Volunteer rescue teams disinfect streets, markets and depots on foot, breathing what they spray. They need a tracked disinfection fogging robot that one person drives from clear air. We are a small company that has promised the first units to teams this season, so nothing may wait for long-lead tooling.

The robot arrives by van, climbs the ramp with its tank full, then works over kerbs and rubble. The operator drives, aims, starts and restarts the fogger by radio. Some disinfectants want hot, fine fog and others spoil in heat, so both must be possible. A stop button on the machine must halt everything, and releasing it must start nothing. Teams own 48 V lithium chargers and can carry fuel in cans.

We have a general workshop for metal and plastics, with local subcontractors for machining, moulding, casting, printing and coating, and the usual catalogue suppliers.

| Need | Target or limit |
|---|---|
| Volume | 30 a year |
| Size, barrel level | 1,450 long, 850 wide, 900 mm high |
| Mass, empty | 170 kg |
| Speed; traction power | 5 km/h; 2 kW |
| Running time | 2 h of mixed work |
| Disinfectant | 15 L aboard, at least 30 L/h |
| Aim | all round, from 5° down to 15° up |
| Ramp, tank full | 20° |
| Ground clearance, standing | 140 mm |
| Radio range, open ground | 200 m |
| Weather | 0 to 40 °C; electrics IP54 |
| Build cost; tooling in all | €14,000 a unit; €5,000 |

## Design

**What the ramp and the turn ask of the tracks**

I size everything for the full machine. The specification carries 130 kg empty, but my sum of the pieces is nearer 147 kg, so I use the heavier figure: with 15 kg of liquid and 1 kg of petrol that is 163 kg, or 1.6 kN.

On a 20° ramp the slope takes 1,600 × sin 20° = 547 N and rolling about 120 N. The track moves 554 mm per sprocket turn, an effective radius of 88 mm, so each side needs 667 × 0.088 / 2 = 29 N m. Turning on the spot with 584 mm of wheelbase, 600 mm between tracks and a friction of 0.8 needs 1,600 × 0.8 × 0.584 / 4 / 0.6 = 311 N a side, another 27 N m. Turning on the ramp is therefore about 57 N m. A 1,000 W, 3,000 rpm brushless motor with a 20:1 gearbox gives 60 N m at 150 rpm, and 150 × 0.554 m is 5.0 km/h. Two of them make the 2 kW.

In-line gear motors would be simplest. Each would be about 277 mm long, and two end to end need 554 mm in a hull that is 418 mm wide inside. A wider hull breaks the 850 mm limit, so I buy right-angle units and lay the motors lengthwise.

At the 150 N m peak the track pulls 1.7 kN, plus 150 N of tension in each strand: 2.0 kN on the sprocket. This hangs 47.5 mm outside the outer of two 6205 bearings, whose centres are 35 mm apart. The outer one sees 2.0 × 82.5 / 35 = 4.7 kN, below its static rating of about 7.8 kN. The gearbox's own bearings are thus spared the track's pull.

**Standing level with a tank behind**

Five pairs of 120 mm wheels a side hang on trailing arms, with 35 mm of bump and 8 mm of droop. Rigid axles would be cheaper, but on rubble a few wheels would carry the whole machine. The springs are bought bicycle-type shocks: at rest a 24 N/mm spring is squeezed 11 mm and gives 264 N, which holds about 155 N at the wheel.

The 15 L tank is the awkward load. On the deck its cap would stand at 751 mm, and the barrel would have to stand about 150 mm higher to pass it. The top of the machine would then be at 1,010 mm, over the limit. I hang the tank low behind the hull, where the cap is at 599 mm. The price is that its middle hangs 310 mm behind the last wheel, so the last shock on each side has a 73 N/mm spring.

A sprung idler takes up the track. Its spring pushes with 257 N at rest, but only 86 N when it is 22 mm forward. A bolt stops it 1 mm behind its rest position, so braking or reversing leaves the track an estimated 21 mm of slack at most. About 27 mm would let it jump the sprocket, so this is to be tested.

Side plates and arms are 8 mm 6061 aluminium. The 20 arms, at about 66 cm³ each, weigh 3.6 kg; in steel they would weigh 10.4 kg. They are laser-cut, then bored for their bearings.

**Heat for the fog**

Evaporating even a fifth of 30 L/h takes 1.67 g/s × 2.6 kJ/g = 4.3 kW. A 48 V, 30 Ah battery holds 1.44 kWh, so an electric heater is out. I use a petrol pulse-jet. It has no turning parts, and I can weld it from 304 tube, a few turned pieces and one spun cone.

Liquid enters the exhaust at either of two nozzles, one 52 mm nearer the muzzle for what dislikes heat. Two hand valves choose. Both nozzles sit in a pipe that I expect at 450 °C, so it isn't shown that the front one spares such liquid. The mist must be assayed, and the nozzle moved past the pipe's end if it fails. The pump gives 42 L/h, for which the 1.2 mm orifice needs about 1 bar.

I expect 600 °C in the chamber. The nozzles pin the engine, and the 743 mm behind them grows by 743 × 18×10⁻⁶ × 500 = 7 mm. The rear end therefore slides on a pin. A perforated guard surrounds the barrel right to the muzzle. A guard that ended just before the nozzles would save 0.3 kg, but leave 200 mm of tube bare to burn whoever touches it. Those 200 mm, and the ring at their end, add 0.32 × 9.81 × 0.62 + 0.13 × 9.81 × 0.2 = 2.2 N m to the tilt's load. How hot the ring gets at the muzzle is to be tested.

Petrol must not feed a stopped engine. On level ground the vented tank lies under the jets: with the barrel 20° up its top is still 51 mm below the lower jet. On the 20° ramp, with the barrel raised more than about 7° uphill, a full tank can stand above that jet, and there a normally shut solenoid valve has to hold the petrol back. For a radio start, an air pump blows through the rear carburettor while the igniter sparks; a hand pump is the reserve. If the flame dies, a pressure switch stops the liquid and shuts the fuel valve; stopping the liquid alone would let petrol run into the hot engine on the ramp. At a start there is no pressure yet, so a diode lets the igniter's lead open the fuel valve while it sparks, and the controller ends each try after 10 s.

**Aiming past the tank**

A yoke turns on a bought crossed-roller ring, with hose and cable through its 44 mm centre. Slip rings and a rotary union would allow endless turning, but one full turn covers every direction and costs far less. A fixed stop would take its own width out of that turn. Mine is a dog that slides 83° in a slot before it holds.

I take 15 kg for the fogger and its cradle, up to 100 mm off the axes. With the guard's 2.2 N m the tilt needs 15 × 9.81 × 0.1 + 2.2 = 17 N m, and on the ramp the pan needs 17 × sin 20° = 5.8 N m. Two equal worm motors drive them, through 90:18 and 240:18 teeth, and are rated at 8 and 21 N m there. The worms hold the aim without brakes. A clutch slips at 17 N m on the pan, which is 23 N at the muzzle, so a sideways knock puts at most 17 / 5 = 3.4 N m on the pan motor's shaft. That is above its rated 1.8 N m, and whether the worm takes it is to be tested; if not, the clutch must slip sooner. The tilt has no clutch, and a knock from above or below goes into its teeth. This stays open: the knock they bear must be worked out, and a clutch added if it is too small.

**Thirty a year, and little tooling**

The €5,000 for tooling decides much. It rules out a die for the wheels and a blow mould for the tank. Wheels are turned and milled, and the tank is a stock sprayer tank in a folded rack. Hull, pedestal and yoke are laser-cut, folded and welded S235, powder coated. The fogger's casing is folded 304. The air filter boxes are printed in nylon powder. Tracks, shocks, gear motors, bearings, drivers and battery are bought.

Drivers, contactor and control board sit in the closed hull, away from the engine, under covers on foam gaskets. The aerial stands outside the steel. The stop button opens the contactor, which cuts the drivers and the 12 V; the brakes then close and the fuel shuts. Only a separate start button closes the contactor again.

**Building and opening it**

The hull is welded and coated first, then takes its gear motors and bearing housings. Each suspension is built on the bench without its outer wheels and bolted to two cross bars. Track and sprocket slide on together, and the outer wheels then shut the track's lugs in. A track comes off the same way. Electrics follow, then covers, turret, the test-fired fogger, and the tank. Battery and fuses come out through the front plate.

**Check against the brief**

- Volume: met in principle; no process needs more than 30 sets a year.
- Size: met, 1,301 × 758 × 858 mm, over buckle, axle ends and handle.
- Mass: met on estimate, 130 to 147 kg; to be weighed.
- Speed and traction power: met, 5.0 km/h and 2 × 1,000 W.
- Running time: 1,440 Wh / 700 W = 2.06 h. The mean draw is an estimate and only 3% is spare, so this isn't shown: to be tested with a cold, aged battery, and a larger one chosen if it falls short.
- Charging: 48 V, as the teams' chargers; their plug and end voltage are to be asked.
- Disinfectant: 15 L met. The pump's rating covers 30 L/h; droplets, and how long 1.25 L of petrol lasts, are to be tested.
- Aim: met on level ground, all round from 5° down, and the tilt runs from 10° down to 20° up. At 5° down the guard sinks 513 × tan 5° = 45 mm at the tank's cap. Uprights 60 mm shorter would leave even a level barrel only 4.5 mm above the cap; these leave 64.5 mm, and 64.5 − 45 = 19.5 mm at 5° down. Below 6° down the tilt sensor loses its target, and the controller keeps the pan within 145° each way.
- Ramp: torque met, 29 of 60 N m a side, though turning on it leaves only 3 N m a side by an assumed friction; beyond that the 150 N m peak must serve. I estimate that the nose lifts from 26.5° and the machine tips at 29.5°, half a degree sooner than with uprights 60 mm shorter; to be tested. On the ramp a push of 1,600 × cos 20° × tan 26.5° = 750 N lifts it, which is a start at (750 − 547) / 163 = 1.2 m/s². The controller therefore holds every start, and every stop by radio, to 0.6 m/s². The 4 N m brakes can pull 2 × 4 × 20 / 0.088 = 1,800 N, so a stop by the button while backing down could tip it over. The handbook therefore orders ramps and steep slopes to be taken with the tank uphill, up in reverse and down forwards. The hazard remains until the brakes are changed: they must hold 547 N, yet pull less than 750 N.
- Clearance: met, 163 mm standing, under the front plate's lower edge; 128 mm at full bump.
- Kerbs and rubble: the step it climbs with a full tank has yet to be worked out and tried.
- Radio range, temperature and IP54: to be tested. The fogger itself is open for its cooling air. Its pump, igniter, fuel valve, switches and plug are therefore bought to IP54 or better, and glue-lined sleeves close the tabs behind its switches and jack.
- Cost: not costed. Stock tank, catalogue drives and processes that need little tooling serve both limits. Neither is proven until parts and tooling are quoted, with delivery times for this season.

One more weakness: on a side slope above about 9° the tilt sensor may lose its target, which narrows the pan until the machine is level again. With uprights of 243 mm this would begin at about 18°, but these are 303 mm tall and bend (303 / 243)³ = 1.9 times as far under the fogger's sideways pull, and sin 18° / 1.9 is about sin 9°. Until thicker or deeper-flanged uprights cure this, aim all round isn't assured there.

design.py (build123d, millimetres) builds the pieces and their assembly, and ends with product, the parts list, where each made piece names the folder of its shop programs. Its other words: bodies: what moves as one, the first standing still; joins: how the copies of a body hold; joints: a tree, each at 0 in the pose drawn; stops: copies that meet at the end of a range; loops: pins that close a linkage; couples: gears, screws, belts and cables; followers: pushed along until they touch; rolls: how it runs on the floor; springs: their two ends; cables: drawn only; order: each copy with the way it comes from, and how far; show: about six seconds of the product at work; along: threaded on before the wire is fixed; pushed: stays until it is moved on; carries: the load of its use; yearly: how many are made in a year; spec: the ratings, loads, sizes and flows of such a product; drives: what moves each axis; tools: tool points with their payload. Part 1 of 5:

FILE: design.py
"""Tracked disinfection fogging robot. The front plate lies at y = 0 and the robot faces -y."""

from math import acos, asin, atan2, cos, degrees, dist, hypot, pi, radians, sin, sqrt, tan

from build123d import *


SIDES = (1, -1)
PLAY = 0.3  # end play of what turns between two plates
GRIP = 0.02  # a bearing's or a bush's seat is so much under its size
PITCH = {3: 0.5, 4: 0.7, 5: 0.8, 6: 1, 8: 1.25, 10: 1.5, 12: 1.75}  # ISO metric coarse
CLEAR = {3: 3.4, 4: 4.5, 5: 5.5, 6: 6.6, 8: 8.5, 10: 11, 12: 13}
CLINCH = {3: (4.2, 6.3, 1.5), 4: (5.4, 7.9, 2), 5: (6.4, 8.7, 2), 6: (8.7, 11, 4)}  # self-clinching nuts: shank, body, height

# Hull
HULL_W, HULL_L, BELLY_Z, DECK_Z = 424, 985, 164, 388
HULL_T, COVER_T, HULL_FLANGE, LIP = 3, 2, 26, 34
KNEE_Z, NOSE_SLOPE = 270, 24
SEAM_Y, COVER_SKIRT = 613, 15
GASKET_T, GASKET_GAP = 1.5, 1  # foam, squeezed by a third when a cover sits on the rivet nuts' heads
RIVET_HOLE, RIVET_HEAD, RIVET_L, RIVET_THREAD = 7, 10, 12, 5.5  # blind rivet nuts M5
RAIL, RAIL_HOLE, STOP_L = 25, 11, 120  # angles behind the rows of screws, and as stops for battery and tank
SCREW_X, DECK_MID_X, PLATE_TOP_X = 200, 67, 175
FRONT_SCREW_Z, NOSE_SCREW_S, NOSE_LIP_S = (354, 287), (14, 88), 96
REAR_SCREW_Z, REAR_LIP_Z, BREATHER_Z, REAR_GLAND = (360, 310, 188), 184, 320, (-60, 214)
CROSS_BARS, CROSS_BAR_D = ((249, 266), (650, 261)), 25
WALL_X = HULL_W / 2
FACE = COVER_T + GASKET_GAP
RIM_Z = DECK_Z - FACE
RAIL_L = HULL_W - 2 * HULL_FLANGE
FRONT_ROWS = [FACE + RAIL_HOLE + k * (SEAM_Y - FACE - 2 * RAIL_HOLE) / 5 for k in range(6)]
REAR_ROWS = [SEAM_Y + RAIL_HOLE + k * (HULL_L - FACE - SEAM_Y - 2 * RAIL_HOLE) / 3 for k in range(4)]

# Tracks and running gear; U is a distance from the middle of a track
TRACK_X, TRACK_W, CARCASS, TREAD, TRACK_LINKS = 300, 150, 10, 10, 48
LUG_IN, LUG_OUT, LUG_H = 22, 43, 13  # two rows of drive lugs
WHEEL_D, WHEEL_IN, WHEEL_OUT, WHEEL_RIM, WHEEL_WEB, SPOKES = 120, 45, 70, 5, 12, 5
SPOKE_W, FORK_W, FORK_R, FORK_ANGLE, WINDOW_R = 8, 5, 30, 17, 2.2
WHEEL_Y, WHEEL_PITCH, STATIONS = 225, 146, 5
WHEEL_Z = TREAD + CARCASS + WHEEL_D / 2
ROLLER_D, ROLLER_IN, ROLLER_OUT, ROLLER_DISH, TYRE_T = 72, 46, 71, 58, 4
TOP_ROLLERS = ((410, 310), (690, 304))
IDLER, IDLER_D, IDLER_IN, IDLER_OUT, IDLER_WEB, IDLER_RIM = (42, 265), 158, 49, 73, 7, 8
IDLER_HOLES, IDLER_HOLE_D, IDLER_HOLE_R = 6, 28, 47
AXLE_D, AXLE_MID, AXLE_NUT_U, AXLE_END_U, HUB_D = 12, 16, 65, 79, 17
BEARING_OD, BEARING_W, BEARING_FLANGE = 28, 8, 1.5  # flanged ball bearings F6001
PLATE_U, PLATE_T, ARM_T = 35, 8, 8
ARM_L, ARM_DROP, ARM_BOSS, ARM_SHOCK, ARM_SPARE = 200, 39, 20, 100, 77
ARM_DROOP, ARM_SWING = 3, 12  # from where it stands under the robot's weight and the track's pull: 8 mm down and 35 mm up
NOSE_ROLLER = (105, -23)  # along and across the first arm
PIVOT_D, BUSH_OD, BUSH_FLANGE, SHOCK_PIN_D = 15, 17, 1, 14
PIN_END, PIN_END_L, LEAD_IN = 11, 5, 0.3  # each pin stands in bored holes of its two plates
PIVOT_WASHER, BAR_WASHER = (8.4, 24, 2), (13, 37, 3)
SHOCK_TOP, SHOCK_SEATS, SHOCK_SEAT_D = (116, 82), (32, 112), 36  # upper eye from the arm's pivot
SPRING_WIRE, SPRING_OD, SPRING_COILS, SPRING_FREE = 4.5, 34, 6.5, 91  # 24 N/mm
REAR_WIRE, REAR_OD, REAR_FREE = 6, 36, 87  # 73 N/mm: the last arm's spring carries the tank behind the hull
SLIDE_D, SLIDE_TRAVEL, CARTRIDGE_D, BACK_STOP = 36, (22, 13), 50, 1  # the idler's slot, forward and back; its stop bolt leaves it 1 to the back
TENSION_WIRE, TENSION_OD, TENSION_COILS, TENSION_FREE = 3.2, 29, 8, 85  # 7.8 N/mm: 257 N on the idler keep 150 N in the track
TENSION_Y, TENSION_BAR, TENSION_PITCH, TENSION_BOLT = 116, (16, 40), 20, 80
POCKET_D, POCKET_FLOOR, POCKET_DEPTH = 30, 18, 4  # the spring's seats: from the cartridge's axis, and into the bar
SPANNER_WINDOW = [(129, 240), (162, 240), (162, 292), (129, 292)]  # behind the idler, at the stop bolt's head and nut
PLATE_LOW, PLATE_CHORD, LOBE_R, LOBE_BLEND = 207, 217, 20, 16  # the truss: its lower edge, the top of its lower chord, and the lobes round the arms' pivots
PLATE_EDGE = [(30, 296), (90, 313), (375, 313), (400, 329), (422, 329), (455, 313), (655, 307), (680, 323), (702, 323), (730, 305), (790, 300),
              (795, 228), (734, 182), (714, 184), (698, PLATE_LOW), (60, PLATE_LOW), (30, 234)]
PLATE_WINDOWS = [[(201, 304), (243, 304), (228, 281), (205, 281)], [(262, 290), (269, 304), (310, 304), (278, 260)],
                 [(198, 271), (221, 271), (229, 250), (258, 242), (240, PLATE_CHORD), (209, 231)], [(171, PLATE_CHORD), (171, 268), (187, 268), (199, 228), (193, PLATE_CHORD)],
                 [(257, PLATE_CHORD), (290, 260), (340, PLATE_CHORD)], [(318, 249), (335, 271), (371, 271), (344, 227)], [(364, 242), (390, 285), (432, 285), (386, PLATE_CHORD)],
                 [(397, PLATE_CHORD), (455, 302), (455, PLATE_CHORD)], [(465, PLATE_CHORD), (465, 268), (494, 274), (502, 300), (532, 300), (496, 226), (485, PLATE_CHORD)],
                 [(508, 227), (516, 243), (545, 238), (535, PLATE_CHORD), (528, PLATE_CHORD)], [(520, 251), (544, 300), (574, 300), (548, 247)],
                 [(546, PLATE_CHORD), (565, 257), (627, PLATE_CHORD)], [(675, 277), (721, 277), (768, 226), (690, 226)]]
BEARING_SEAT, BUSH_SEAT = BEARING_OD - GRIP, BUSH_OD - GRIP
ARM_U = PLATE_U - PLAY - BUSH_FLANGE
ARM_SEAT_U, PLATE_SEAT_U = ARM_U + BEARING_FLANGE, PLATE_U + PLATE_T + BEARING_FLANGE

# Track drive; its sizes run outward from the hull's wall
SPROCKET, SPROCKET_PINS, SPROCKET_W, SPROCKET_RIM, PIN_D, PIN_L, PIN_R = (916, 246), 11, 40, 118, 14, 80, 75
SPROCKET_D = 166.5  # the track's cord lies 5 further out: 11 links of 50.4, 554 mm a turn
SHAFT_D, SHAFT_IN, SHAFT_OUT, SEAL_D, KEY_B, KEY_H, KEY_L, KEY_DEPTH, KEY_Z = 25, -100, 102, 35, 8, 7, 32, 4, (-55, 82)  # DIN 6885 keys
MAIN_OD, MAIN_W, MAIN_Z, SEAL_Z, SEAL_W = 52, 15, (-2, 33), 49.5, 7  # ball bearings 6205
HOUSING_D, HOUSING_L, HOUSING_FLANGE, HOUSING_T, HOUSING_PILOT, HOUSING_PCD = 68, 57, 110, 10, 70, 92
HUB_Z, HUB_FLANGE, HUB_BOSS, HUB_PCD, HUB_SCREWS, WEB_T = (62, 78, 103), 76, 40, 58, 6, 14
END_WASHER, END_WASHER_T = 36, 5
GEARBOX, GEARBOX_L, MOTOR_W, MOTOR_L = 110, 100, 100, 232

# Pan unit and yoke
PAN_Y, PEDESTAL_W, PEDESTAL_Y, PEDESTAL_H, PEDESTAL_LIP, MOUNT_T = 650, 366, (544, 794), 44, 15, 3
FOOT_SLOT, FOOT_CORNER = (566, 770), 6
RING_ID, RING_OD, RING_H, RING_PITCH, RING_PCI, RING_PCO, RING_HOLES = 55, 120, 15, 85, 65, 105, 8  # crossed roller ring
PAN_BORE, PAN_BOSS, PAN_GAP, SEAT_D, SEAT_T, SEAT_BORE, SEAT_REGISTER, FELT_T = 44, 78, 2, 130, 6, 88, 2, 5
MODULE, GEAR_TEETH, PINION_TEETH, GEAR_W, GEAR_BOSS_H, GEAR_SINK, BACKLASH = 1.5, 90, 18, 10, 1, 4, 0.12
HOME_R, HOME_ANGLE, HOME_GROOVE, SENSOR_GAP = 54, 128, (12, 4), 1.2
CLUTCH_D, CLUTCH_SLEEVE, CLUTCH_FLATS, CLUTCH_FLANGE, LINING_T, PRESSURE_T = 23, 14, 12, 2.5, 1, 3
DISC_SPRING, DISC_FITTED = (10.2, 20, 0.8), 1.05  # 1.35 high when free: 600 N, and the pinion slips at 17 N m on the pan
MOTOR_PLATE, MOTOR_PLATE_T, MOTOR_RIM, MOTOR_GASKET = ((-124, 52), (22, 118)), 5, 11, (3, 2)  # x and y about the pan axis; its foam, free and squeezed
PILLARS, PILLAR_D, PILLAR_END, PILLAR_END_L, SEAT_EAR = ((30, 88), (-62, 55)), 14, 10, 2.5, 24
WORM_SHAFT, WORM_SHAFT_L, WORM_PIN, WORM_PILOT, WORM_SEAL = 8, 15, (3, 12, 11), 13, (14, 4)  # its cross pin: across, long, above the motor's face
WORM_HOLES = [(x, y) for x in (-35, 13) for y in (-15, 15)]
YOKE_W, YOKE_T, YOKE_FRONT, YOKE_BACK, UPRIGHT_FOOT, UPRIGHT_TIP, UPRIGHT_FLANGE = 246, 6, 100, 128, 160, 18, 14
YOKE_CLIPS, CLIP_REACH, CLIP_T = ((8, 106), (58, 106)), 11, 1  # they keep the fogger's cable and hose flat under its tank
WING_CENTRE, WING_R, WING_T, WING_GAP, WING_ROOT_X, WING_TIP = (-33, -41), 155, 2, 4, -84, 16
WING_SLOT_R, WING_SLOT_W, WING_SLOT, DOG_ANGLE = 137, 7, (157, 240), 219
DOG_D, DOG_FOOT, DOG_PLAY = 16, 2.8, 0.2
PAN_STOP, PAN_STOP_R = (34, 8, 3), 179
TILT_Z, TILT_RANGE, TRUNNION_D = 683, (-10, 20), 12
RISE = 60  # the uprights lift the tilt axis and the whole fogger so much above the heights given here, to pass over the tank's cap
CRADLE_W, CRADLE_KNEE, CRADLE_EAR = 80, 70, (44, 25)  # its ear carries the tilt motor
TILT_MODULE, SECTOR_TEETH, TILT_PINION_ANGLE, SECTOR_SPAN, SECTOR_T, SECTOR_HUB = 1, 240, 8, (-17.5, 10.5), 8, 17  # teeth of the full wheel; its span in teeth, from the pinion
SECTOR_SCREWS, TILT_PINION_HUB, TILT_PINION_W, SHAFT_FLAT = (36, 97), (15, 6.5), 6.5, 3
TILT_STOP_R, TILT_OVERRUN, STOP_SLOT, STOP_ACCESS = 70, 1, 10.4, 13  # the stop screw's head runs in a slot of the sector
TILT_SENSOR_R, TILT_SENSOR_ANGLE, TILT_WINDOW, TILT_FREE = 165, 5.5, 10, -6  # it sees the upright from 6 degrees down
CRADLE_CLIP = (626, 521)
PEDESTAL_Z = DECK_Z + PEDESTAL_H
RING_Z = PEDESTAL_Z - SEAT_T - RING_H
YOKE_Z = PEDESTAL_Z + PAN_GAP
PINION_Y = PAN_Y + MODULE * (GEAR_TEETH + PINION_TEETH) / 2
MOTOR_Z = DECK_Z + MOTOR_GASKET[1]
CLUTCH_Z = MOTOR_Z + MOTOR_PLATE_T + 0.5

# Fogger
BARREL_Z, MUZZLE_Y, MUZZLE_D, CAP_D, CAP_Y, CAP_T = 644, -83, 60, 128, 528, 3
CAP_HOLES, CAP_HOLE_D, CAP_HOLE_R = 12, 16, 51
JACKET_D, JACKET_END, JACKET_SLOT, JACKET_SLOT_Y, SKIN_T = 124, 955, 24, 720, 1
GUARD_D, GUARD_Y, FRONT_RING_D, FRONT_RING_Y, RING_SPIGOT, TUBE_END = 81, (-71, 512), 87, -79, 10, 560
PERF_W, PERF_L, PERF_PITCH, GUARD_COLUMNS = 4.5, 9, 20, 24
HOOD_R, HOOD_Y, HOOD_ANGLES, HOOD_NOTCH, HOOD_COLUMNS = 98, (540, 935), (78, 206), (708, 141), 20
HOOD_SCREW_R, HOOD_SCREW_Y, LUG_W = 84, ((548, 695), (548, 920)), 14  # along its upper and its lower edge
CASE_X, CASE_Y, CASE_Z, CASE_T, CASE_TOP_X, CASE_KNEE_Z, CASE_SLOPE = (-43, 105), (533, 800), (498, 721), 1.5, 42, 548, 34
PANEL_Z, PANEL_X = 538, {"socket": -2, "rocker": 30, "green": 63, "red": 87}
FRONT_TABS, FRONT_TAB_W, EARTH_SCREW = ((1, 708, 9), (1, 512, 25), (-1, 527, 9)), 14, (-25, 510)  # side, z, and the screw's distance from the front
CASE_VENTS, VENT_SLOT = ((750, 549), (764, 543), (778, 537)), (12, 4)
CASE_DRAINS, REAR_VENTS = ((-27, 550), (-27, 785), (60, 550)), ((84, 597), (84, 605), (-26, 510))
VALVES, VALVE_BALL, VALVE_SOCKET = ((91, 638), (93, 590)), 64, 82
NOZZLES, NOZZLE_SEAT, BANJO_R, BANJO_W = ((200, 9), (148, -7)), 26, 53, 12  # y, and the angle round the barrel
PIPE_D, PIPE_WALL, PIPE_BEND, PIPE_RUNS = 8, 1, 24, ((30, 30), (30, 30))
STRAP_EYE, STRAP_EYE_SCREW = (59, 700), 4
RESONATOR_D, RESONATOR_Y, CONE_Y, CHAMBER_D, CHAMBER_Y, ENGINE_T, SPIDER_Y = 28, 40, 680, 55, (715, 940), 1.5, 90
ENGINE_PIN = (10, 22)
SHIELD_R, SHIELD_ANGLES, SHIELD_END, SHIELD_TAIL = 67, (-86, 48.5), 885, -140  # behind the casing it is wider, and covers the filler pipe
NECK_Y, NECK_D, NECK_BORE, NECK_Z, CARB_D, CARB_H, CARB_SCREW_R, JET_Z = (735, 925), 22, 18, (667, 712, 730), 42, 28, 17, 11
CARB_GASKET, CARB_RECESS, SEAL_RING = 1, (39.6, 0.8), 1  # each gasket is squeezed by a fifth when the carburettor's rim seats
FILTER_W, FILTER_H, FILTER_LID_H, FILTER_SHIFT, FILTER_WALL = 60, 20, 11, 13, 2
AIR_ANGLE = 55  # the starting air blows across the jet's mouth at this angle to it
VALVE_PLATE_T = 2
CARB_Z = NECK_Z[2]
FILTER_Z = CARB_Z + CARB_H + VALVE_PLATE_T
HANDLE_X, HANDLE_Z, HANDLE_D, HANDLE_T, HANDLE_Y = 77, 777, 40, 1.5, (530, 825)
BRACKET_Y, BRACKET_W, BRACKET_T, BRACKET_TOP, BRACKET_SPLAY, BRACKET_TOE = (568, 770), 24, 2, 12, 25, 16  # from the tube's axis to the middle of the strip
BAND_T, BAND_GRIP, BAND_BEND, BAND_SCREW, BAND_END = 0.8, 0.2, 2, 33, 40  # screw and end: down the leg from the tube's axis
MOUTH_L, MOUTH_ANGLE = 3, 15  # the tube's lead-in for the O-rings, ISO 3601-2
HANDLE_END, HANDLE_SPIGOT, KNOB_D, KNOB_L = 10, 20, 27, 65
ROD_D, ROD_L, ROD_M, ROD_THREAD, PISTON_L, PRIMER_PORT = 12, 277, 8, 18, 28, 8.5
FUEL_X, FUEL_W, FUEL_H, FUEL_Y, FUEL_END_T = 38, 100, 60, (576, 803), 3
FILLER_X, FILLER_Y, FILLER_Z, FILLER_PIPE, FILLER_BEND = (6, -154), 866, (543, 636), 28, 50  # out to the cool side, behind the hood
DIP_X, DIP_Y, DIP_Z, DIP_BEND = 45, (712, 824), (504, 541), 15  # its mouth stays under petrol down to a sixth of the tank, at either end of the tilt
FUEL_VALVE, FUEL_VALVE_SPAN, FUEL_TAILS = (70, 578), 44, (8, 38)  # outside, on the rear panel
SHELF_X, SHELF_Y, SHELF_Z = 101, 622, (565, 668)  # the rear panel's tab for pump, igniter and pressure switch
SHELF_UNITS = {"pump": (735, 590, 96), "igniter": (700, 648, 72), "switch": (652, 600, 44)}  # y, z, distance of the two screws
AIR_PUMP, AIR_PUMP_SPAN, AIR_PUMP_TAIL = (731, 521), 92, (54, 10, 22)  # on the casing's far wall
REAR_PANEL_HOLES, SOCKET_AT = ((86, 625, 16), (86, 690, 16), (62, 702, 16), (-26, 530, 12)), (86, 657)  # x, z, grommet
CRADLE_SCREWS = [(x, PAN_Y + y) for x in (-30, 94) for y in (-18, 18)]
LID_TABS, LID_SCREW_Y, LID_SCREW_HOLE = (30, 150, 270), 946, 3.2
JACKET_Y = CAP_Y + CAP_T
PORT_Z = (NECK_Z[1] + NECK_Z[2]) / 2

# Liquid tank, 15 litres
TANK_W, TANK_D, TANK_H, TANK_Y, TANK_Z, TANK_WALL, TANK_CORNER, TANK_EDGE = 300, 176, 334, 1119, 236, 2.5, 32, 18
TANK_NECK_X, TANK_NECK_D, TANK_NECK_H, TANK_RECESS, TANK_CAP_H = 96, 60, 26, (90, 72, 32), 25  # neck: DIN 61, S60 x 6
RACK_TOP, RACK_LIP, STRAP_Z, STRAP_W, STRAP_T = 455, 45, 390, 50, 1.5
RACK_WINDOWS = (110, 110, 130)  # two in its floor: wide, long, apart
RACK_X = TANK_W / 2 + 2.5 + MOUNT_T

# Electrics
BATTERY, BATTERY_Y, BATTERY_POLES, BATTERY_BOLT_X, BATTERY_ROD = (320, 150, 145), 78, (120, -55), 172, 160  # it comes out by the front plate
APRON, APRON_Y, FUSE_X, FUSE_DROP = (170, 45), 70, {"fuse": 35, "fuse block": -45}, 24  # the fuses face the front plate
TRAY, TRAY_Y, TRAY_SCREWS, FLOOR_BOSS = (364, 320, 5), 445, [(x, y) for x in (-172, 172) for y in (-150, 130)], (20, 10)
TRAY_UNITS = {"driver": [(125, -55), (-125, -55)], "contactor": [(-35, -115)], "converter": [(0, -5)], "receiver": [(-125, 95)]}
TRAY_WINDOWS = (((35, -100), (70, 90)), ((10, 90), (90, 100)), ((122, 88), (66, 100)))
UNIT_HOLES = {"driver": [(x, y) for x in (-30, 30) for y in (-69, 69)], "contactor": [(0, -32), (0, 32)], "fuse": [(0, -36), (0, 36)],
              "fuse block": [(-27, 0), (27, 0)], "converter": [(-42, 0), (42, 0)], "receiver": [(0, -31), (0, 31)]}
BOARD, BOARD_AT, BOARD_STANDOFF = (120, 90, 1.6), (10, 90), 8
BOARD_HOLES = [(x * (BOARD[0] / 2 - 5), y * (BOARD[1] / 2 - 5)) for x in SIDES for y in SIDES]
BOARD_PLUGS = {"supply": (-38, 39), "fogger": (-5, 39), "tilt motor": (18.5, 39), "pan motor": (32, 39), "encoder": (55, 11), "tilt encoder": (55, -7), "left driver": (55, -23),
               "right driver": (-55, -24), "receiver": (-55, -7), "home sensor": (-55, 11)}
SWITCH_AT, AERIAL_AT, CHARGE_AT, GLAND_AT = (-150, 865), (-120, 940), (-165, 942), (-6, 656)
STATION, STATION_AT, STATION_BUTTONS, STATION_HOLES = (106, 68, 50), (1090, 315), 25, ((-61, 0), (61, 0))  # stop and start, low on the rack's far wall, clear of the turret
STRAINER_AT, STRAINER_STUD = (100, 850), 24
FLOOR_Z = BELLY_Z + HULL_T
TRAY_Z = FLOOR_Z + FLOOR_BOSS[1]


def polar(r, angle, centre=(0, 0)):
    return centre[0] + r * cos(radians(angle)), centre[1] + r * sin(radians(angle))


def on_arm(pivot, along, across=0, swing=0):
    return polar(across, swing - ARM_DROP + 90, polar(along, swing - ARM_DROP, pivot))


def on_nose(s, out=0):
    """y and z of a point s down the hull's sloping nose and `out` in front of it."""
    return polar(out, NOSE_SLOPE + 180, polar(s, NOSE_SLOPE - 90, (FACE, KNEE_Z)))


WHEELS = [(WHEEL_Y + k * WHEEL_PITCH, WHEEL_Z) for k in range(STATIONS)]
PIVOTS = [polar(-ARM_L, -ARM_DROP, wheel) for wheel in WHEELS]
SHOCK_TOPS = [(y + SHOCK_TOP[0], z + SHOCK_TOP[1]) for y, z in PIVOTS]
SHOCK_FEET = [on_arm(pivot, ARM_SHOCK) for pivot in PIVOTS]
SHOCK_L = dist(SHOCK_TOPS[0], SHOCK_FEET[0])
SHOCK_STROKE = SHOCK_L - dist(SHOCK_TOPS[0], on_arm(PIVOTS[0], ARM_SHOCK, swing=ARM_SWING))
SHOCK_DROOP = dist(SHOCK_TOPS[0], on_arm(PIVOTS[0], ARM_SHOCK, swing=-ARM_DROOP)) - SHOCK_L
TENSION_HOLES = [(TENSION_Y, IDLER[1] + s * TENSION_PITCH / 2) for s in SIDES]
TENSION_FITTED = TENSION_Y - TENSION_BAR[0] / 2 + POCKET_DEPTH - IDLER[0] - POCKET_FLOOR
NOSE_AXLE = on_arm(PIVOTS[0], *NOSE_ROLLER)
TRACK_WHEELS = [(SPROCKET, SPROCKET_D / 2), (TOP_ROLLERS[1], ROLLER_D / 2), (TOP_ROLLERS[0], ROLLER_D / 2), (IDLER, IDLER_D / 2),
                (NOSE_AXLE, ROLLER_D / 2), (WHEELS[0], WHEEL_D / 2), (WHEELS[-1], WHEEL_D / 2)]
TRACK_NORMALS = [degrees(atan2(b[1] - a[1], b[0] - a[0]) - acos((ra - rb) / dist(a, b))) for (a, ra), (b, rb) in zip(TRACK_WHEELS, TRACK_WHEELS[1:] + TRACK_WHEELS[:1])]
PIN_ANGLE = TRACK_NORMALS[-1]
NOSE_L = (KNEE_Z - BELLY_Z) / cos(radians(NOSE_SLOPE))
TILT_PINION, TILT_STOP = (polar(r, TILT_PINION_ANGLE - 90) for r in (TILT_MODULE * (SECTOR_TEETH + PINION_TEETH) / 2, TILT_STOP_R))  # from the tilt axis
TILT_SENSOR = polar(TILT_SENSOR_R, TILT_SENSOR_ANGLE - 90)
HOME = polar(HOME_R, HOME_ANGLE)
BANJOS = [polar(BANJO_R, angle, (0, BARREL_Z)) for _, angle in NOZZLES]
PISTON_Y = HANDLE_Y[0] - HANDLE_END - ROD_THREAD + ROD_L - ROD_THREAD
PRIMER_STROKE = PISTON_Y - HANDLE_Y[0] - HANDLE_SPIGOT

UP, DOWN = (Align.CENTER, Align.CENTER, Align.MIN), (Align.CENTER, Align.CENTER, Align.MAX)
CUT = Mode.SUBTRACT
X, Y, Z = Vector(1, 0, 0), Vector(0, 1, 0), Vector(0, 0, 1)


def at(point, way=Z, x=None):
    """A place whose z points along `way`."""
    return Location(Plane(origin=point, z_dir=way, x_dir=x))


def outline(*corners, plane=Plane.XY):
    """A closed sketch. A third number chamfers that corner, or rounds it if negative."""
    with BuildSketch(plane) as sketch:
        with BuildLine():
            Polyline(*[c[:2] for c in corners], close=True)
        make_face()
        for c in corners:
            if len(c) > 2:
                corner = sketch.vertices().sort_by_distance((c[0], c[1], 0))[0]
                chamfer(corner, c[2]) if c[2] > 0 else fillet(corner, -c[2])
    return sketch.sketch


def profile(*corners):
    """The half section (radius, z) of a round piece."""
    return outline(*corners, plane=Plane.XZ)


def strip(corners, t, plane=Plane.XZ):
    """The section of bent sheet along its middle line. The inside radius is t, or a corner's third number."""
    points = [Vector(c[:2]) for c in corners]
    ways = [(b - a).normalized() for a, b in zip(points, points[1:])]
    lefts = [Z.cross(w) for w in ways]
    with BuildSketch(plane) as sketch:
        with BuildLine():
            for side in (t / 2, -t / 2):
                last = points[0] + lefts[0] * side
                for k in range(1, len(points) - 1):
                    r = (corners[k][2] if len(corners[k]) > 2 else t) + t / 2
                    back = r * tan(radians(ways[k - 1].get_angle(ways[k])) / 2)
                    a, b = points[k] - ways[k - 1] * back + lefts[k - 1] * side, points[k] + ways[k] * back + lefts[k] * side
                    Line(last, a)
                    TangentArc(a, b, tangent=ways[k - 1])
                    last = b
                Line(last, points[-1] + lefts[-1] * side)
            for k in (0, -1):
                Line(points[k] + lefts[k] * t / 2, points[k] - lefts[k] * t / 2)
        make_face()
    return sketch.sketch


def flange(a, b, out, up, t, height, angle=90):
    """A flange on the edge a-b of a sheet's underside: it leaves along `out` and bends toward `up`, `height` long outside."""
    a, b = Vector(a), Vector(b)
    corner = (1.5 * t * tan(radians(angle / 2)), t / 2)
    tip = polar(height - t / 2 * tan(radians(angle / 2)), angle, corner)
    with BuildLine() as side:
        r = 1.5 * t
        for s in (-t / 2, t / 2):
            end = polar(r + s, angle - 90, (0, 2 * t))
            TangentArc((0, t / 2 - s), end, tangent=(1, 0))
            Line(end, polar(s, angle - 90, tip))
        Line((0, 0), (0, t))
        Line(polar(-t / 2, angle - 90, tip), polar(t / 2, angle - 90, tip))
    return Solid.extrude(Plane(origin=a, x_dir=out, z_dir=Vector(out).cross(Vector(up))) * Face(Wire(side.edges())), b - a)


def tapped(d, depth, pitch=None):
    """A blind tapped hole from z = 0 down, drilled three pitches deeper."""
    pitch = pitch or PITCH[d]
    core, floor = (d - pitch) / 2, -depth - 3 * pitch
    return Solid.revolve(profile((0, 0), (d / 2, 0), (d / 2, -depth), (core, -depth), (core, floor), (0, floor - 0.6 * core)).face(), 360, Axis.Z)


def bore(d, depth):
    """A plain hole from z = 0 down, to subtract."""
    return Solid.make_cylinder(d / 2, depth, Plane.XY.offset(-depth))


def tube(d, wall, length):
    with BuildPart() as pipe:
        with BuildSketch():
            Circle(d / 2)
            Circle(d / 2 - wall, mode=CUT)
        extrude(amount=length)
    return pipe.part


def bent_tube(points, d, wall, radius):
    with BuildPart() as pipe:
        with BuildLine() as path:
            FilletPolyline(*points, radius=radius)
        with BuildSketch(Plane(points[0], z_dir=points[1] - points[0])):
            Circle(d / 2)
            Circle(d / 2 - wall, mode=CUT)
        sweep(path=path.line)
    return pipe.part


def hexagon(flats, z=0):
    with BuildSketch(Plane.XY.offset(z)) as sketch:
        RegularPolygon(flats / 2, 6, major_radius=False)
    return sketch.sketch


def teeth(count, z, module=MODULE):
    """An involute spur gear of 20 degrees, with a tooth on +x."""
    r = module * count / 2
    base, root, tip = r * cos(radians(20)), r - 1.25 * module, r + module
    involute = lambda q: degrees(tan(acos(base / q)) - acos(base / q)) if q > base else 0
    half = lambda q: 90 / count - degrees(BACKLASH / 4 / r) + involute(r) - involute(q)
    low = max(base, root)
    edges = []
    for k in range(count):
        mid = k * 360 / count
        for s in SIDES:
            edges.append(Edge.make_three_point_arc(*[polar(q, mid + s * half(q)) for q in (low, r, tip)]))
            if low > root:
                edges.append(Edge.make_line(polar(root, mid + s * half(low)), polar(low, mid + s * half(low))))
        edges.append(Edge.make_three_point_arc(*[polar(tip, mid + s * half(tip)) for s in (-1, 0, 1)]))
        edges.append(Edge.make_three_point_arc(*[polar(root, a) for a in (mid + half(low), mid + 180 / count, mid + 360 / count - half(low))]))
    return Face(Wire(edges)).moved(Location((0, 0, z)))


# ---------------------------------------------------------------- hull

NOSE_WAY = Vector(0, *polar(1, NOSE_SLOPE + 180))
NOSE_SCREWS = [(s * SCREW_X, d) for d in NOSE_SCREW_S for s in SIDES] + [(x, NOSE_LIP_S) for x in (-PLATE_TOP_X, 0, PLATE_TOP_X)]
TOP_SCREWS = [(x, RIM_Z - RAIL_HOLE) for x in (-PLATE_TOP_X, 0, PLATE_TOP_X)]
FRONT_SCREWS = [(s * SCREW_X, z) for z in FRONT_SCREW_Z for s in SIDES]
RACK_SCREWS = [(s * SCREW_X, z) for z in REAR_SCREW_Z[:2] for s in SIDES] + TOP_SCREWS[::2]
REAR_SCREWS = [(s * SCREW_X, z) for z in REAR_SCREW_Z for s in SIDES] + [(x, REAR_LIP_Z) for x in (-PLATE_TOP_X, 0, PLATE_TOP_X)]
TUB_NUTS = [*[at((s * SCREW_X, y, RIM_Z)) for s in SIDES for y in FRONT_ROWS + REAR_ROWS], *[at((x, FACE, z), -Y) for x, z in FRONT_SCREWS],
            *[at((x, *on_nose(d)), NOSE_WAY) for x, d in NOSE_SCREWS], *[at((x, HULL_L - FACE, z), Y) for x, z in REAR_SCREWS]]
BATTERY_BOLTS = [(s * BATTERY_BOLT_X, BATTERY_Y + BATTERY[1] / 2) for s in SIDES]
HOUSING_HOLES = [polar(HOUSING_PCD / 2, 45 + 90 * k) for k in range(4)]
PAN_MOTOR = at((0, PINION_Y, MOTOR_Z), Z, X)
HOME_AT = (HOME[0], PAN_Y + HOME[1])
STRAINER_FOOT = (STRAINER_AT[0] + STRAINER_STUD, STRAINER_AT[1])


def deck_screws(rows):
    return [(s * SCREW_X, y) for y in rows for s in SIDES] + [(s * DECK_MID_X, y) for y in (rows[0], rows[-1]) for s in SIDES]


def make_hull_tub():
    """The reliefs at its corners are welded shut and ground flush; they are drawn open"""
    t, zone = HULL_T, 2 * HULL_T
    front, rear, top, low = FACE + zone, HULL_L - FACE - zone, RIM_Z - zone, BELLY_Z + zone
    knee = KNEE_Z + zone * tan(radians(NOSE_SLOPE / 2))
    toe = front + (knee - low) * tan(radians(NOSE_SLOPE))
    mid, slope, lip = WALL_X - t / 2, Vector(0, toe - front, low - knee).normalized(), RAIL_L / 2 - 2
    with BuildPart() as tub:
        extrude(strip([(-mid, low + 1), (-mid, BELLY_Z + t / 2), (mid, BELLY_Z + t / 2), (mid, low + 1)], t, Plane.XZ.offset(-toe)), rear - toe, dir=Y)
        for s in SIDES:
            x, inward = s * WALL_X, -s * X
            extrude(outline((front, top), (front, knee), (toe, low), (rear, low), (rear, top), plane=Plane.YZ.offset(x)), t, dir=inward)
            add(flange((x, front, top), (x, rear, top), Z, inward, t, HULL_FLANGE))
            with Locations((s * (WALL_X - (HULL_FLANGE + zone) / 2), HULL_L / 2, RIM_Z)):
                Box(HULL_FLANGE - zone, HULL_L - 2 * FACE, t, align=DOWN)
            add(flange((x, front, top - 2), (x, front, knee + 2), -Y, inward, t, HULL_FLANGE))
            add(flange(Vector(x, front, knee) + slope * 2, Vector(x, toe, low) - slope * 4, NOSE_WAY, inward, t, HULL_FLANGE))
            add(flange((x, rear, top - 2), (x, rear, low + 4), Y, inward, t, HULL_FLANGE))
        add(flange((-lip, toe, BELLY_Z), (lip, toe, BELLY_Z), -Y, Z, t, LIP, 90 - NOSE_SLOPE))
        add(flange((-lip, rear, BELLY_Z), (lip, rear, BELLY_Z), Y, Z, t, LIP))
        with Locations(*TUB_NUTS):
            add(bore(RIVET_HOLE, t), mode=CUT)
        with BuildSketch(Plane.YZ):
            with Locations(*CROSS_BARS):
                Circle(CROSS_BAR_D / 2 + 0.2)
            with Locations(SPROCKET):
                Circle(HOUSING_PILOT / 2 + 0.2)
                with Locations(*HOUSING_HOLES):
                    Circle(4.5)
        extrude(amount=WALL_X, both=True, mode=CUT)
    return tub.part


RAIL_HOLES = [at((s * DECK_MID_X, RAIL_HOLE, 0), -Z) for s in SIDES] + [at((x, 0, RAIL_HOLE), -Y) for x, _ in TOP_SCREWS]


def angle_bar(length):
    with BuildPart() as bar:
        extrude(outline((0, 0), (RAIL, 0), (RAIL, HULL_T), (HULL_T, HULL_T), (HULL_T, RAIL), (0, RAIL), plane=Plane.YZ), length / 2, both=True)
    return bar.part


def make_rail():
    """An angle across the hull, under the covers' ends"""
    with BuildPart() as rail:
        add(angle_bar(RAIL_L))
        with Locations(*RAIL_HOLES):
            add(bore(RIVET_HOLE, HULL_T), mode=CUT)
    return rail.part


def make_stop_angle():
    return angle_bar(STOP_L)


def make_floor_boss():
    """M5, for the tray and the battery's rods"""
    d, h = FLOOR_BOSS
    with BuildPart() as boss:
        revolve(profile((2.5, 0), (d / 2, 0), (d / 2, h, 0.5), (2.5, h)), Axis.Z)
    return boss.part


CROSS_BAR_L, CROSS_BAR_TAP = 2 * (TRACK_X - PLATE_U - PLATE_T), 26


def make_cross_bar():
    with BuildPart() as bar:
        Cylinder(CROSS_BAR_D / 2, CROSS_BAR_L)
        with Locations(*[at(s * Z * CROSS_BAR_L / 2, s * Z) for s in SIDES]):
            add(tapped(12, CROSS_BAR_TAP), mode=CUT)
    return bar.part


def nose_section(top, end, out, t):
    return strip([(FACE - out, top), (FACE - out, KNEE_Z - out * tan(radians(NOSE_SLOPE / 2))), on_nose(end, out)], t, Plane.YZ)


def make_front_plate():
    t = COVER_T
    with BuildPart() as plate:
        extrude(nose_section(DECK_Z - t, NOSE_L, GASKET_GAP + t / 2, t), WALL_X - 0.5, both=True)
        with Locations(*[at((x, 0, z), -Y) for x, z in TOP_SCREWS + FRONT_SCREWS], *[at((x, *on_nose(d, FACE)), NOSE_WAY) for x, d in NOSE_SCREWS]):
            add(bore(6, t), mode=CUT)
    return plate.part


def make_rear_plate():
    with BuildPart() as plate:
        with BuildSketch():
            with Locations((0, (BELLY_Z + DECK_Z - COVER_T) / 2)):
                RectangleRounded(HULL_W - 1, DECK_Z - COVER_T - BELLY_Z, 2)
            with Locations(*TOP_SCREWS, *REAR_SCREWS):
                Circle(3, mode=CUT)
            with Locations((0, BREATHER_Z)):
                Circle(6.15, mode=CUT)
            with Locations(REAR_GLAND):
                Circle(8.15, mode=CUT)
        extrude(amount=COVER_T)
    return plate.part


def cover_section(y):
    x, z = WALL_X + 1.5 + COVER_T / 2, -COVER_T / 2
    return strip([(-x, -COVER_SKIRT), (-x, z), (x, z), (x, -COVER_SKIRT)], COVER_T, Plane.XZ.offset(-y))


def make_front_cover():
    with BuildPart() as cover:
        extrude(cover_section(0), SEAM_Y - 0.5, dir=Y)
        with Locations(*deck_screws(FRONT_ROWS)):
            Hole(3, COVER_T)
    return cover.part


def motor_plan(inset):
    """The outline of the pan motor's plate, or of the opening under it, about the pan axis."""
    (left, right), (front, rear) = MOTOR_PLATE
    with BuildSketch() as sketch:
        with Locations(((left + right) / 2, (front + rear) / 2)):
            RectangleRounded(right - left - 2 * inset, rear - front - 2 * inset, 14 - inset)
    return sketch.sketch


def make_rear_cover():
    with BuildPart() as cover:
        extrude(cover_section(SEAM_Y + 0.5), HULL_L - SEAM_Y - 0.5, dir=Y)
        with Locations(*deck_screws(REAR_ROWS)):
            Hole(3, COVER_T)
        with BuildSketch():  # main switch, socket, gland, aerial, the strainer's stud and the pan motor
            for place, d in ((SWITCH_AT, 22.3), (CHARGE_AT, 16.3), (GLAND_AT, 16.3), (AERIAL_AT, 8.3), (STRAINER_FOOT, 4)):
                with Locations(place):
                    Circle(d / 2)
            with Locations((0, PAN_Y)):
                add(motor_plan(MOTOR_RIM))
        extrude(amount=-COVER_T, mode=CUT)
    return cover.part


GASKET_X, GASKET_HOLE = WALL_X - 2, RIVET_HEAD + 1


def gasket_frame(start, end, windows, holes):
    with BuildPart() as gasket:
        with BuildSketch():
            with Locations((0, (start + end) / 2)):
                RectangleRounded(2 * GASKET_X, end - start, 2)
            for a, b in windows:
                with Locations((0, (a + b) / 2)):
                    RectangleRounded(RAIL_L, b - a, 5, mode=CUT)
            with Locations(*holes):
                Circle(GASKET_HOLE / 2, mode=CUT)
        extrude(amount=GASKET_T)
    return gasket.part


def make_deck_gasket():
    return gasket_frame(COVER_T, HULL_L - COVER_T, ((FACE + RAIL, SEAM_Y - RAIL), (SEAM_Y + RAIL, HULL_L - FACE - RAIL)), deck_screws(FRONT_ROWS) + deck_screws(REAR_ROWS))


def make_rear_gasket():
    return gasket_frame(BELLY_Z + 2 * HULL_T, RIM_Z, [(BELLY_Z + LIP, RIM_Z - RAIL)], TOP_SCREWS + REAR_SCREWS)


def make_front_gasket():
    t, top, low = GASKET_T, RIM_Z - RAIL, NOSE_L - LIP
    with BuildPart() as gasket:
        extrude(nose_section(RIM_Z, NOSE_L - 2 * HULL_T, t / 2, t), GASKET_X, both=True)
        extrude(outline((-5, top), (10, top), on_nose(low, -8), on_nose(low, 8), (-5, KNEE_Z), plane=Plane.YZ), RAIL_L / 2, both=True, mode=CUT)
        with Locations(*[at((x, FACE - t, z), -Y) for x, z in TOP_SCREWS + FRONT_SCREWS], *[at((x, *on_nose(d, t)), NOSE_WAY) for x, d in NOSE_SCREWS]):
            add(bore(GASKET_HOLE, t), mode=CUT)
    return gasket.part


# ---------------------------------------------------------------- tracks and running gear


def track_line(offset):
    """The way of the track round its wheels, `offset` outside them, from where it meets the sprocket."""
    edges = []
    for k, (centre, r) in enumerate(TRACK_WHEELS):
        a = TRACK_NORMALS[k - 1]
        b = a + (TRACK_NORMALS[k] - a) % 360
        after, r_after = TRACK_WHEELS[(k + 1) % len(TRACK_WHEELS)]
        edges.append(Edge.make_three_point_arc(*[(0, *polar(r + offset, angle, centre)) for angle in (a, (a + b) / 2, b)]))
        edges.append(Edge.make_line((0, *polar(r + offset, b, centre)), (0, *polar(r_after + offset, b, after))))
    return edges


def make_track():
    skin, top = CARCASS / 2 - 2, CARCASS / 2 + TREAD
    with BuildPart() as link:  # one pitch, about the cord: cross bar, centre block, two slanted studs, two drive lugs
        extrude(outline((-74, skin), (74, skin), (74, skin + 3), (60, top - 1), (-60, top - 1), (-74, skin + 3), plane=Plane.XZ), 4.5, both=True)
        with Locations((0, 0, skin)):
            Box(30, 23, top - skin, align=UP)
        with BuildSketch(Plane.XY.offset(skin)):
            for s in SIDES:
                add(outline((s * 38, 35), (s * 43, 37), (s * 61, 19), (s * 53, 12)))
        extrude(amount=top - 2 - skin, dir=Z)
        for s in SIDES:
            tip = -CARCASS / 2 - LUG_H
            extrude(outline((-17, -skin + 1), (17, -skin + 1), (10, tip), (-10, tip), plane=Plane.YZ.offset(s * LUG_IN)), LUG_OUT - LUG_IN, dir=s * X)
    cord, places = track_line(CARCASS / 2), []
    for k in range(TRACK_LINKS):
        s = (k + 0.5) * sum(e.length for e in cord) / TRACK_LINKS
        for edge in cord:
            if s <= edge.length:
                break
            s -= edge.length
        places.append(at(edge @ (s / edge.length), (edge % (s / edge.length)).cross(X), -X))
    with BuildPart() as track:
        extrude(Face(Wire(track_line(CARCASS)), [Wire(track_line(0))]), TRACK_W / 2, both=True)
        with Locations(*places):
            add(link.part, clean=False)
        split(bisect_by=Plane.XY)  # the tread lies flat on the floor
    return track.part


def seats(plate):
    """The rims of the holes that take a bearing or a bush."""
    return [edge for edge in plate.edges().filter_by(GeomType.CIRCLE) if edge.is_closed and round(2 * edge.radius, 2) in (BEARING_SEAT, BUSH_SEAT)]


def make_side_plate():
    with BuildPart() as plate:
        with BuildSketch() as truss:
            add(outline(*[(*c, -3) for c in PLATE_EDGE]))
            with Locations(*PIVOTS):
                Circle(LOBE_R)
            fillet([v for v in truss.vertices() if abs(v.Y - PLATE_LOW) < 0.01 and any(abs(dist((v.X, v.Y), p) - LOBE_R) < 0.01 for p in PIVOTS)], LOBE_BLEND)
            with Locations((IDLER[0] - SLIDE_TRAVEL[0], IDLER[1])):
                Circle(29)
            for window in PLATE_WINDOWS + [SPANNER_WINDOW]:
                add(outline(*[(*c, -2) for c in window]), mode=CUT)
            SlotArc(Edge.make_line((IDLER[0] - SLIDE_TRAVEL[0], IDLER[1]), (IDLER[0] + SLIDE_TRAVEL[1], IDLER[1])), SLIDE_D + 0.4, mode=CUT)
            for places, d in ((PIVOTS + SHOCK_TOPS, PIN_END), (TENSION_HOLES, CLEAR[8]), (CROSS_BARS, CLEAR[12]), (TOP_ROLLERS, BEARING_SEAT)):
                with Locations(*places):
                    Circle(d / 2, mode=CUT)
        extrude(amount=PLATE_T, dir=Z)
        chamfer(seats(plate), LEAD_IN)
    return plate.part


def arm_sketch(nose):
    with BuildSketch() as sketch:
        with Locations((ARM_L / 2, 0)):
            SlotCenterToCenter(ARM_L, 2 * ARM_BOSS)
        if nose:
            with Locations(NOSE_ROLLER):
                Circle(ARM_BOSS)
            fillet([v for v in sketch.vertices() if abs(v.Y + ARM_BOSS) < 0.01 and 1 < v.X < ARM_L - 1], 10)
        for place, d in (((0, 0), BUSH_SEAT), ((ARM_L, 0), BEARING_SEAT), ((ARM_SHOCK, 0), PIN_END), ((ARM_SPARE, 0), CLEAR[8])) + ((NOSE_ROLLER, BEARING_SEAT),) * nose:
            with Locations(place):
                Circle(d / 2, mode=CUT)
    return sketch.sketch


def make_arm():
    with BuildPart() as arm:
        extrude(arm_sketch(False), ARM_T)
        chamfer(seats(arm), LEAD_IN)
    return arm.part


def make_nose_arm():
    with BuildPart() as arm:
        extrude(arm_sketch(True), ARM_T)
        chamfer(seats(arm), LEAD_IN)
    return arm.part


PIN_TAP, BAR_TAP = 17, 12


def tapped_pin(d, half, end=PIN_END, end_l=PIN_END_L, screw=8, tap=PIN_TAP):
    """Its shoulders lie `half` from its middle; its ends have 0.06 of play in their holes."""
    r = end / 2 - 0.03
    side = [(d / 2, half, 0.3), (r, half), (r, half + end_l, 0.5), (0, half + end_l)]
    with BuildPart() as pin:
        revolve(profile(*side, *[(c[0], -c[1], *c[2:]) for c in side[::-1]]), Axis.Z)
        with Locations(*[at(s * Z * (half + end_l), s * Z) for s in SIDES]):
            add(tapped(screw, tap), mode=CUT)
    return pin.part


def make_pivot_pin():
    return tapped_pin(PIVOT_D - 0.04, PLATE_U)


def make_upper_shock_pin():
    return tapped_pin(SHOCK_PIN_D - 0.05, PLATE_U)


def make_lower_shock_pin():
    return tapped_pin(SHOCK_PIN_D - 0.05, ARM_U - ARM_T)


SPACER_BORE = 12.5


def make_plate_spacer():
    with BuildPart() as spacer:
        revolve(profile((SPACER_BORE / 2, -PLATE_U), (10, -PLATE_U, 0.5), (10, PLATE_U, 0.5), (SPACER_BORE / 2, PLATE_U)), Axis.Z)
    return spacer.part


def axle(seat):
    """Both wheels are clamped on it, against the inner rings of its two bearings."""
    shoulder, end = seat - BEARING_W, AXLE_NUT_U - 1
    half = [(AXLE_MID / 2, shoulder, 0.5), (AXLE_D / 2, shoulder), (AXLE_D / 2, end - 2, 0.5), (3.9, end - 2), (3.9, end + 1), (5, end + 1), (5, AXLE_END_U, 1), (0, AXLE_END_U)]
    with BuildPart() as shaft:
        revolve(profile(*half, *[(c[0], -c[1], *c[2:]) for c in half[::-1]]), Axis.Z)
    return shaft.part


def make_wheel_axle():
    return axle(ARM_SEAT_U)


def make_roller_axle():
    return axle(PLATE_SEAT_U)


WHEEL_BORE, WHEEL_HUB = AXLE_D / 2 + 0.01, 13


def spoke_windows():
    """The window between two spokes, and the small one in a spoke's fork; the spoke lies on +x."""
    rim, step = WHEEL_D / 2 - WHEEL_RIM - 0.5, 360 / SPOKES
    with BuildSketch() as sketch:
        Circle(rim)
        Circle(WHEEL_HUB + 2, mode=CUT)
        for k in (0, 1):
            fork = polar(FORK_R, k * step)
            SlotArc(Edge.make_line((0, 0), fork), SPOKE_W, mode=CUT)
            for s in SIDES:
                SlotArc(Edge.make_line(polar(FORK_R - 3, k * step), polar(WHEEL_D / 2, k * step + s * FORK_ANGLE)), FORK_W, mode=CUT)
    chosen = [f for p in (polar(40, step / 2), (rim - 3, 0)) for f in sketch.faces() if f.is_inside(p)]
    return [Face(f.outer_wire().offset_2d(-WINDOW_R).offset_2d(WINDOW_R)) for f in chosen]


def wheel_blank():
    r, web = WHEEL_D / 2, WHEEL_OUT - WHEEL_WEB
    with BuildPart() as blank:
        revolve(profile((WHEEL_BORE, ARM_SEAT_U, 0.5), (HUB_D / 2, ARM_SEAT_U), (HUB_D / 2, WHEEL_IN), (WHEEL_HUB, WHEEL_IN), (WHEEL_HUB, web), (r - WHEEL_RIM, web),
                        (r - WHEEL_RIM, WHEEL_IN), (r, WHEEL_IN, 1), (r, WHEEL_OUT, 1), (r - WHEEL_RIM, WHEEL_OUT), (WHEEL_HUB + 2, AXLE_NUT_U), (WHEEL_BORE, AXLE_NUT_U)), Axis.Z)
    return blank.part


def make_road_wheel():
    windows = spoke_windows()
    with BuildPart() as wheel:
        add(wheel_blank())
        with BuildSketch(Plane.XY.offset(WHEEL_OUT - WHEEL_WEB)):
            with PolarLocations(0, SPOKES):
                add(windows)
        extrude(amount=WHEEL_WEB, dir=Z, mode=CUT)
    return wheel.part


def roller(seat, r):
    with BuildPart() as wheel:
        revolve(profile((WHEEL_BORE, seat, 0.5), (HUB_D / 2, seat), (HUB_D / 2, ROLLER_IN), (r, ROLLER_IN, 1), (r, ROLLER_OUT, 1), (ROLLER_DISH / 2, ROLLER_OUT),
                        (ROLLER_DISH / 2 - 3, AXLE_NUT_U), (WHEEL_BORE, AXLE_NUT_U)), Axis.Z)
    return wheel.part


def make_nose_roller():
    return roller(ARM_SEAT_U, ROLLER_D / 2)


def make_top_roller():
    return roller(PLATE_SEAT_U, ROLLER_D / 2 - TYRE_T)

def make_roller_tyre():
    with BuildPart() as tyre:
        revolve(profile((ROLLER_D / 2 - TYRE_T, ROLLER_IN + 0.5), (ROLLER_D / 2, ROLLER_IN + 0.5), (ROLLER_D / 2, ROLLER_OUT - 0.5), (ROLLER_D / 2 - TYRE_T, ROLLER_OUT - 0.5)), Axis.Z)
    return tyre.part


IDLER_HUB = 12


def make_idler():
    r, web = IDLER_D / 2, IDLER_IN + IDLER_WEB
    with BuildPart() as idler:
        revolve(profile((WHEEL_BORE, PLATE_SEAT_U, 0.5), (HUB_D / 2, PLATE_SEAT_U), (HUB_D / 2, IDLER_IN), (r, IDLER_IN, 1), (r, IDLER_OUT, 1), (r - IDLER_RIM, IDLER_OUT),
                        (r - IDLER_RIM, web), (IDLER_HUB, web), (IDLER_HUB, AXLE_NUT_U), (WHEEL_BORE, AXLE_NUT_U)), Axis.Z)
        with Locations((0, 0, web)), PolarLocations(IDLER_HOLE_R, IDLER_HOLES):
            Hole(IDLER_HOLE_D / 2, IDLER_WEB)
    return idler.part


def make_idler_cartridge():
    """It slides in the slots of the side plates, and leaves its bearings 0.2 of end play"""
    inside, end = PLATE_U - PLAY, PLATE_U + PLATE_T - 0.1
    half = [(CARTRIDGE_D / 2, inside, 0.5), (SLIDE_D / 2, inside), (SLIDE_D / 2, end, 0.5), (BEARING_SEAT / 2, end, 0.3)]
    with BuildPart() as cartridge:
        revolve(profile(*half, *[(c[0], -c[1], *c[2:]) for c in half[::-1]]), Axis.Z)
        with Locations(at(X * CARTRIDGE_D / 2, X)):
            add(bore(POCKET_D, CARTRIDGE_D / 2 - POCKET_FLOOR), mode=CUT)
    return cartridge.part


TENSION_TAPS = [at((0, y * TENSION_PITCH / 2, s * PLATE_U), s * Z) for s in SIDES for y in SIDES]


def make_tension_bar():
    """It seats the idler's spring, and carries the stop bolt, M10"""
    t = TENSION_BAR[0]
    with BuildPart() as bar:
        Box(*TENSION_BAR, 2 * PLATE_U)
        with Locations(*TENSION_TAPS):
            add(tapped(8, BAR_TAP), mode=CUT)
        with Locations(at(-X * t / 2, -X)):
            add(bore(POCKET_D, POCKET_DEPTH), mode=CUT)
            add(bore(10, t), mode=CUT)
    return bar.part


def make_tension_spring():
    return tube(TENSION_OD, TENSION_WIRE, TENSION_FITTED)


def shock_eye(z, half):
    with BuildPart() as eye:
        with Locations(at((0, 0, z), X)):
            Cylinder(11, 22)
            Cylinder(9, 2 * (half - PLAY))
            Cylinder(SHOCK_PIN_D / 2, 2 * half, mode=CUT)
    return eye.part


DAMPER_END = 88


def make_damper_body():
    seat, r = SHOCK_SEATS[0], SHOCK_SEAT_D / 2
    with BuildPart() as body:
        revolve(profile((0, -8), (8, -8), (11, 6 - seat), (r, 6 - seat, 1), (r, -seat), (11.5, -seat), (11.5, -DAMPER_END, 1), (4.05, -DAMPER_END), (4.05, 6 - DAMPER_END),
                        (8, 6 - DAMPER_END), (8, -seat), (0, -seat)), Axis.Z)
        add(shock_eye(0, PLATE_U))
    return body.part


def make_damper_rod():
    seat, r, stop, piston = SHOCK_SEATS[1], SHOCK_SEAT_D / 2, DAMPER_END + SHOCK_STROKE, 6 - DAMPER_END + SHOCK_DROOP
    with BuildPart() as rod:
        revolve(profile((0, piston + 8), (7.95, piston + 8), (7.95, piston), (4, piston), (4, -stop), (11.5, -stop), (11.5, -seat), (r, -seat),
                        (r, -seat - 5, 1), (9, -seat - 5), (7, 8 - SHOCK_L), (0, 8 - SHOCK_L)), Axis.Z)
        add(shock_eye(-SHOCK_L, ARM_U - ARM_T))
    return rod.part


def make_shock_spring(d, wire):
    with BuildPart() as spring:
        with BuildSketch():
            Circle(d / 2)
            Circle(d / 2 - wire, mode=CUT)
        extrude(amount=SHOCK_SEATS[1] - SHOCK_SEATS[0])
    return spring.part


# ---------------------------------------------------------------- track drive


def make_bearing_housing():
    """Its flange is bedded in sealant"""
    seat, pilot = (MAIN_OD - GRIP) / 2, -2 * HULL_T
    with BuildPart() as housing:
        revolve(profile((seat, pilot, 0.5), (HOUSING_PILOT / 2, pilot, 0.5), (HOUSING_PILOT / 2, 0), (HOUSING_FLANGE / 2, 0, 0.5), (HOUSING_FLANGE / 2, HOUSING_T, 0.5),
                        (HOUSING_D / 2, HOUSING_T, -2), (HOUSING_D / 2, HOUSING_L, 1), (seat, HOUSING_L, 0.5), (seat, MAIN_Z[1]), (seat - 3, MAIN_Z[1]),
                        (seat - 3, MAIN_Z[0] + MAIN_W), (seat, MAIN_Z[0] + MAIN_W)), Axis.Z)
        with Locations((0, 0, HOUSING_T)), Locations(*HOUSING_HOLES):
            Hole(4.5, HOUSING_T)
    return housing.part


CIRCLIP_GROOVE, CIRCLIP_W = 23.9, 1.3  # DIN 471, 25 x 1.2
SHAFT_TAP = 22


def make_drive_shaft():
    r, seat, shoulder = SHAFT_D / 2, SHAFT_D / 2 + 0.005, MAIN_Z[1] + MAIN_W  # the bearings' seat is m5
    with BuildPart() as shaft:
        revolve(profile((0, SHAFT_IN + 3.46), (2, SHAFT_IN), (r, SHAFT_IN, 1), (r, MAIN_Z[0] - CIRCLIP_W), (CIRCLIP_GROOVE / 2, MAIN_Z[0] - CIRCLIP_W), (CIRCLIP_GROOVE / 2, MAIN_Z[0]), (seat, MAIN_Z[0]),
                        (seat, shoulder), (15.5, shoulder), (15.5, SEAL_Z), (SEAL_D / 2, SEAL_Z), (SEAL_D / 2, HUB_Z[0], 1.5), (r, HUB_Z[0]), (r, SHAFT_OUT, 1), (0, SHAFT_OUT)), Axis.Z)
        with BuildSketch(Plane.YZ.offset(r - KEY_DEPTH)):
            with Locations(*[(0, z) for z in KEY_Z]):
                SlotOverall(KEY_L, KEY_B, rotation=90)
        extrude(amount=KEY_DEPTH, mode=CUT)
        with Locations((0, 0, SHAFT_OUT)):
            add(tapped(10, SHAFT_TAP), mode=CUT)
    return shaft.part


KEYWAY_TOP, HUB_BORE = SHAFT_D / 2 + 3.3, SHAFT_D + 0.02
HUB_HOLES = [polar(HUB_PCD / 2, (k + 0.5) * 360 / HUB_SCREWS) for k in range(HUB_SCREWS)]


def make_sprocket_hub():
    a, b, c = HUB_Z
    with BuildPart() as hub:
        revolve(profile((HUB_BORE / 2, a, 0.5), (HUB_FLANGE / 2, a, 1), (HUB_FLANGE / 2, b, 0.5), (HUB_BOSS / 2 - 0.02, b), (HUB_BOSS / 2 - 0.02, c, 1), (HUB_BORE / 2, c, 0.5)), Axis.Z)
        with Locations((0, 0, a)):
            Box(KEYWAY_TOP, KEY_B, c - a, align=(Align.MIN, Align.CENTER, Align.MIN), mode=CUT)
        with Locations((0, 0, b)), Locations(*HUB_HOLES):
            Hole(4, b - a)
    return hub.part


def make_end_washer():
    return tube(END_WASHER, (END_WASHER - CLEAR[10]) / 2, END_WASHER_T)


SPROCKET_Z = TRACK_X - WALL_X
PIN_PLACES = [polar(PIN_R, k * 360 / SPROCKET_PINS) for k in range(SPROCKET_PINS)]


def make_sprocket():
    """Its drum runs between the track's two rows of lugs; its teeth are round pins, in one piece with it."""
    a, b, r, rim, web = SPROCKET_Z - SPROCKET_W / 2, SPROCKET_Z + SPROCKET_W / 2, SPROCKET_D / 2, SPROCKET_RIM / 2, HUB_Z[1]
    with BuildPart() as sprocket:
        revolve(profile((HUB_BOSS / 2, web, 0.5), (rim, web, -2), (rim, a, 1), (r, a, 1), (r, b, 1), (rim, b, 1), (rim, web + WEB_T, -2), (HUB_BOSS / 2, web + WEB_T)), Axis.Z)
        with Locations((0, 0, SPROCKET_Z)), Locations(*PIN_PLACES):
            Cylinder(PIN_D / 2, PIN_L)
        with Locations((0, 0, b)), Locations(*HUB_HOLES):
            Hole(4.5, SPROCKET_W)
    return sprocket.part
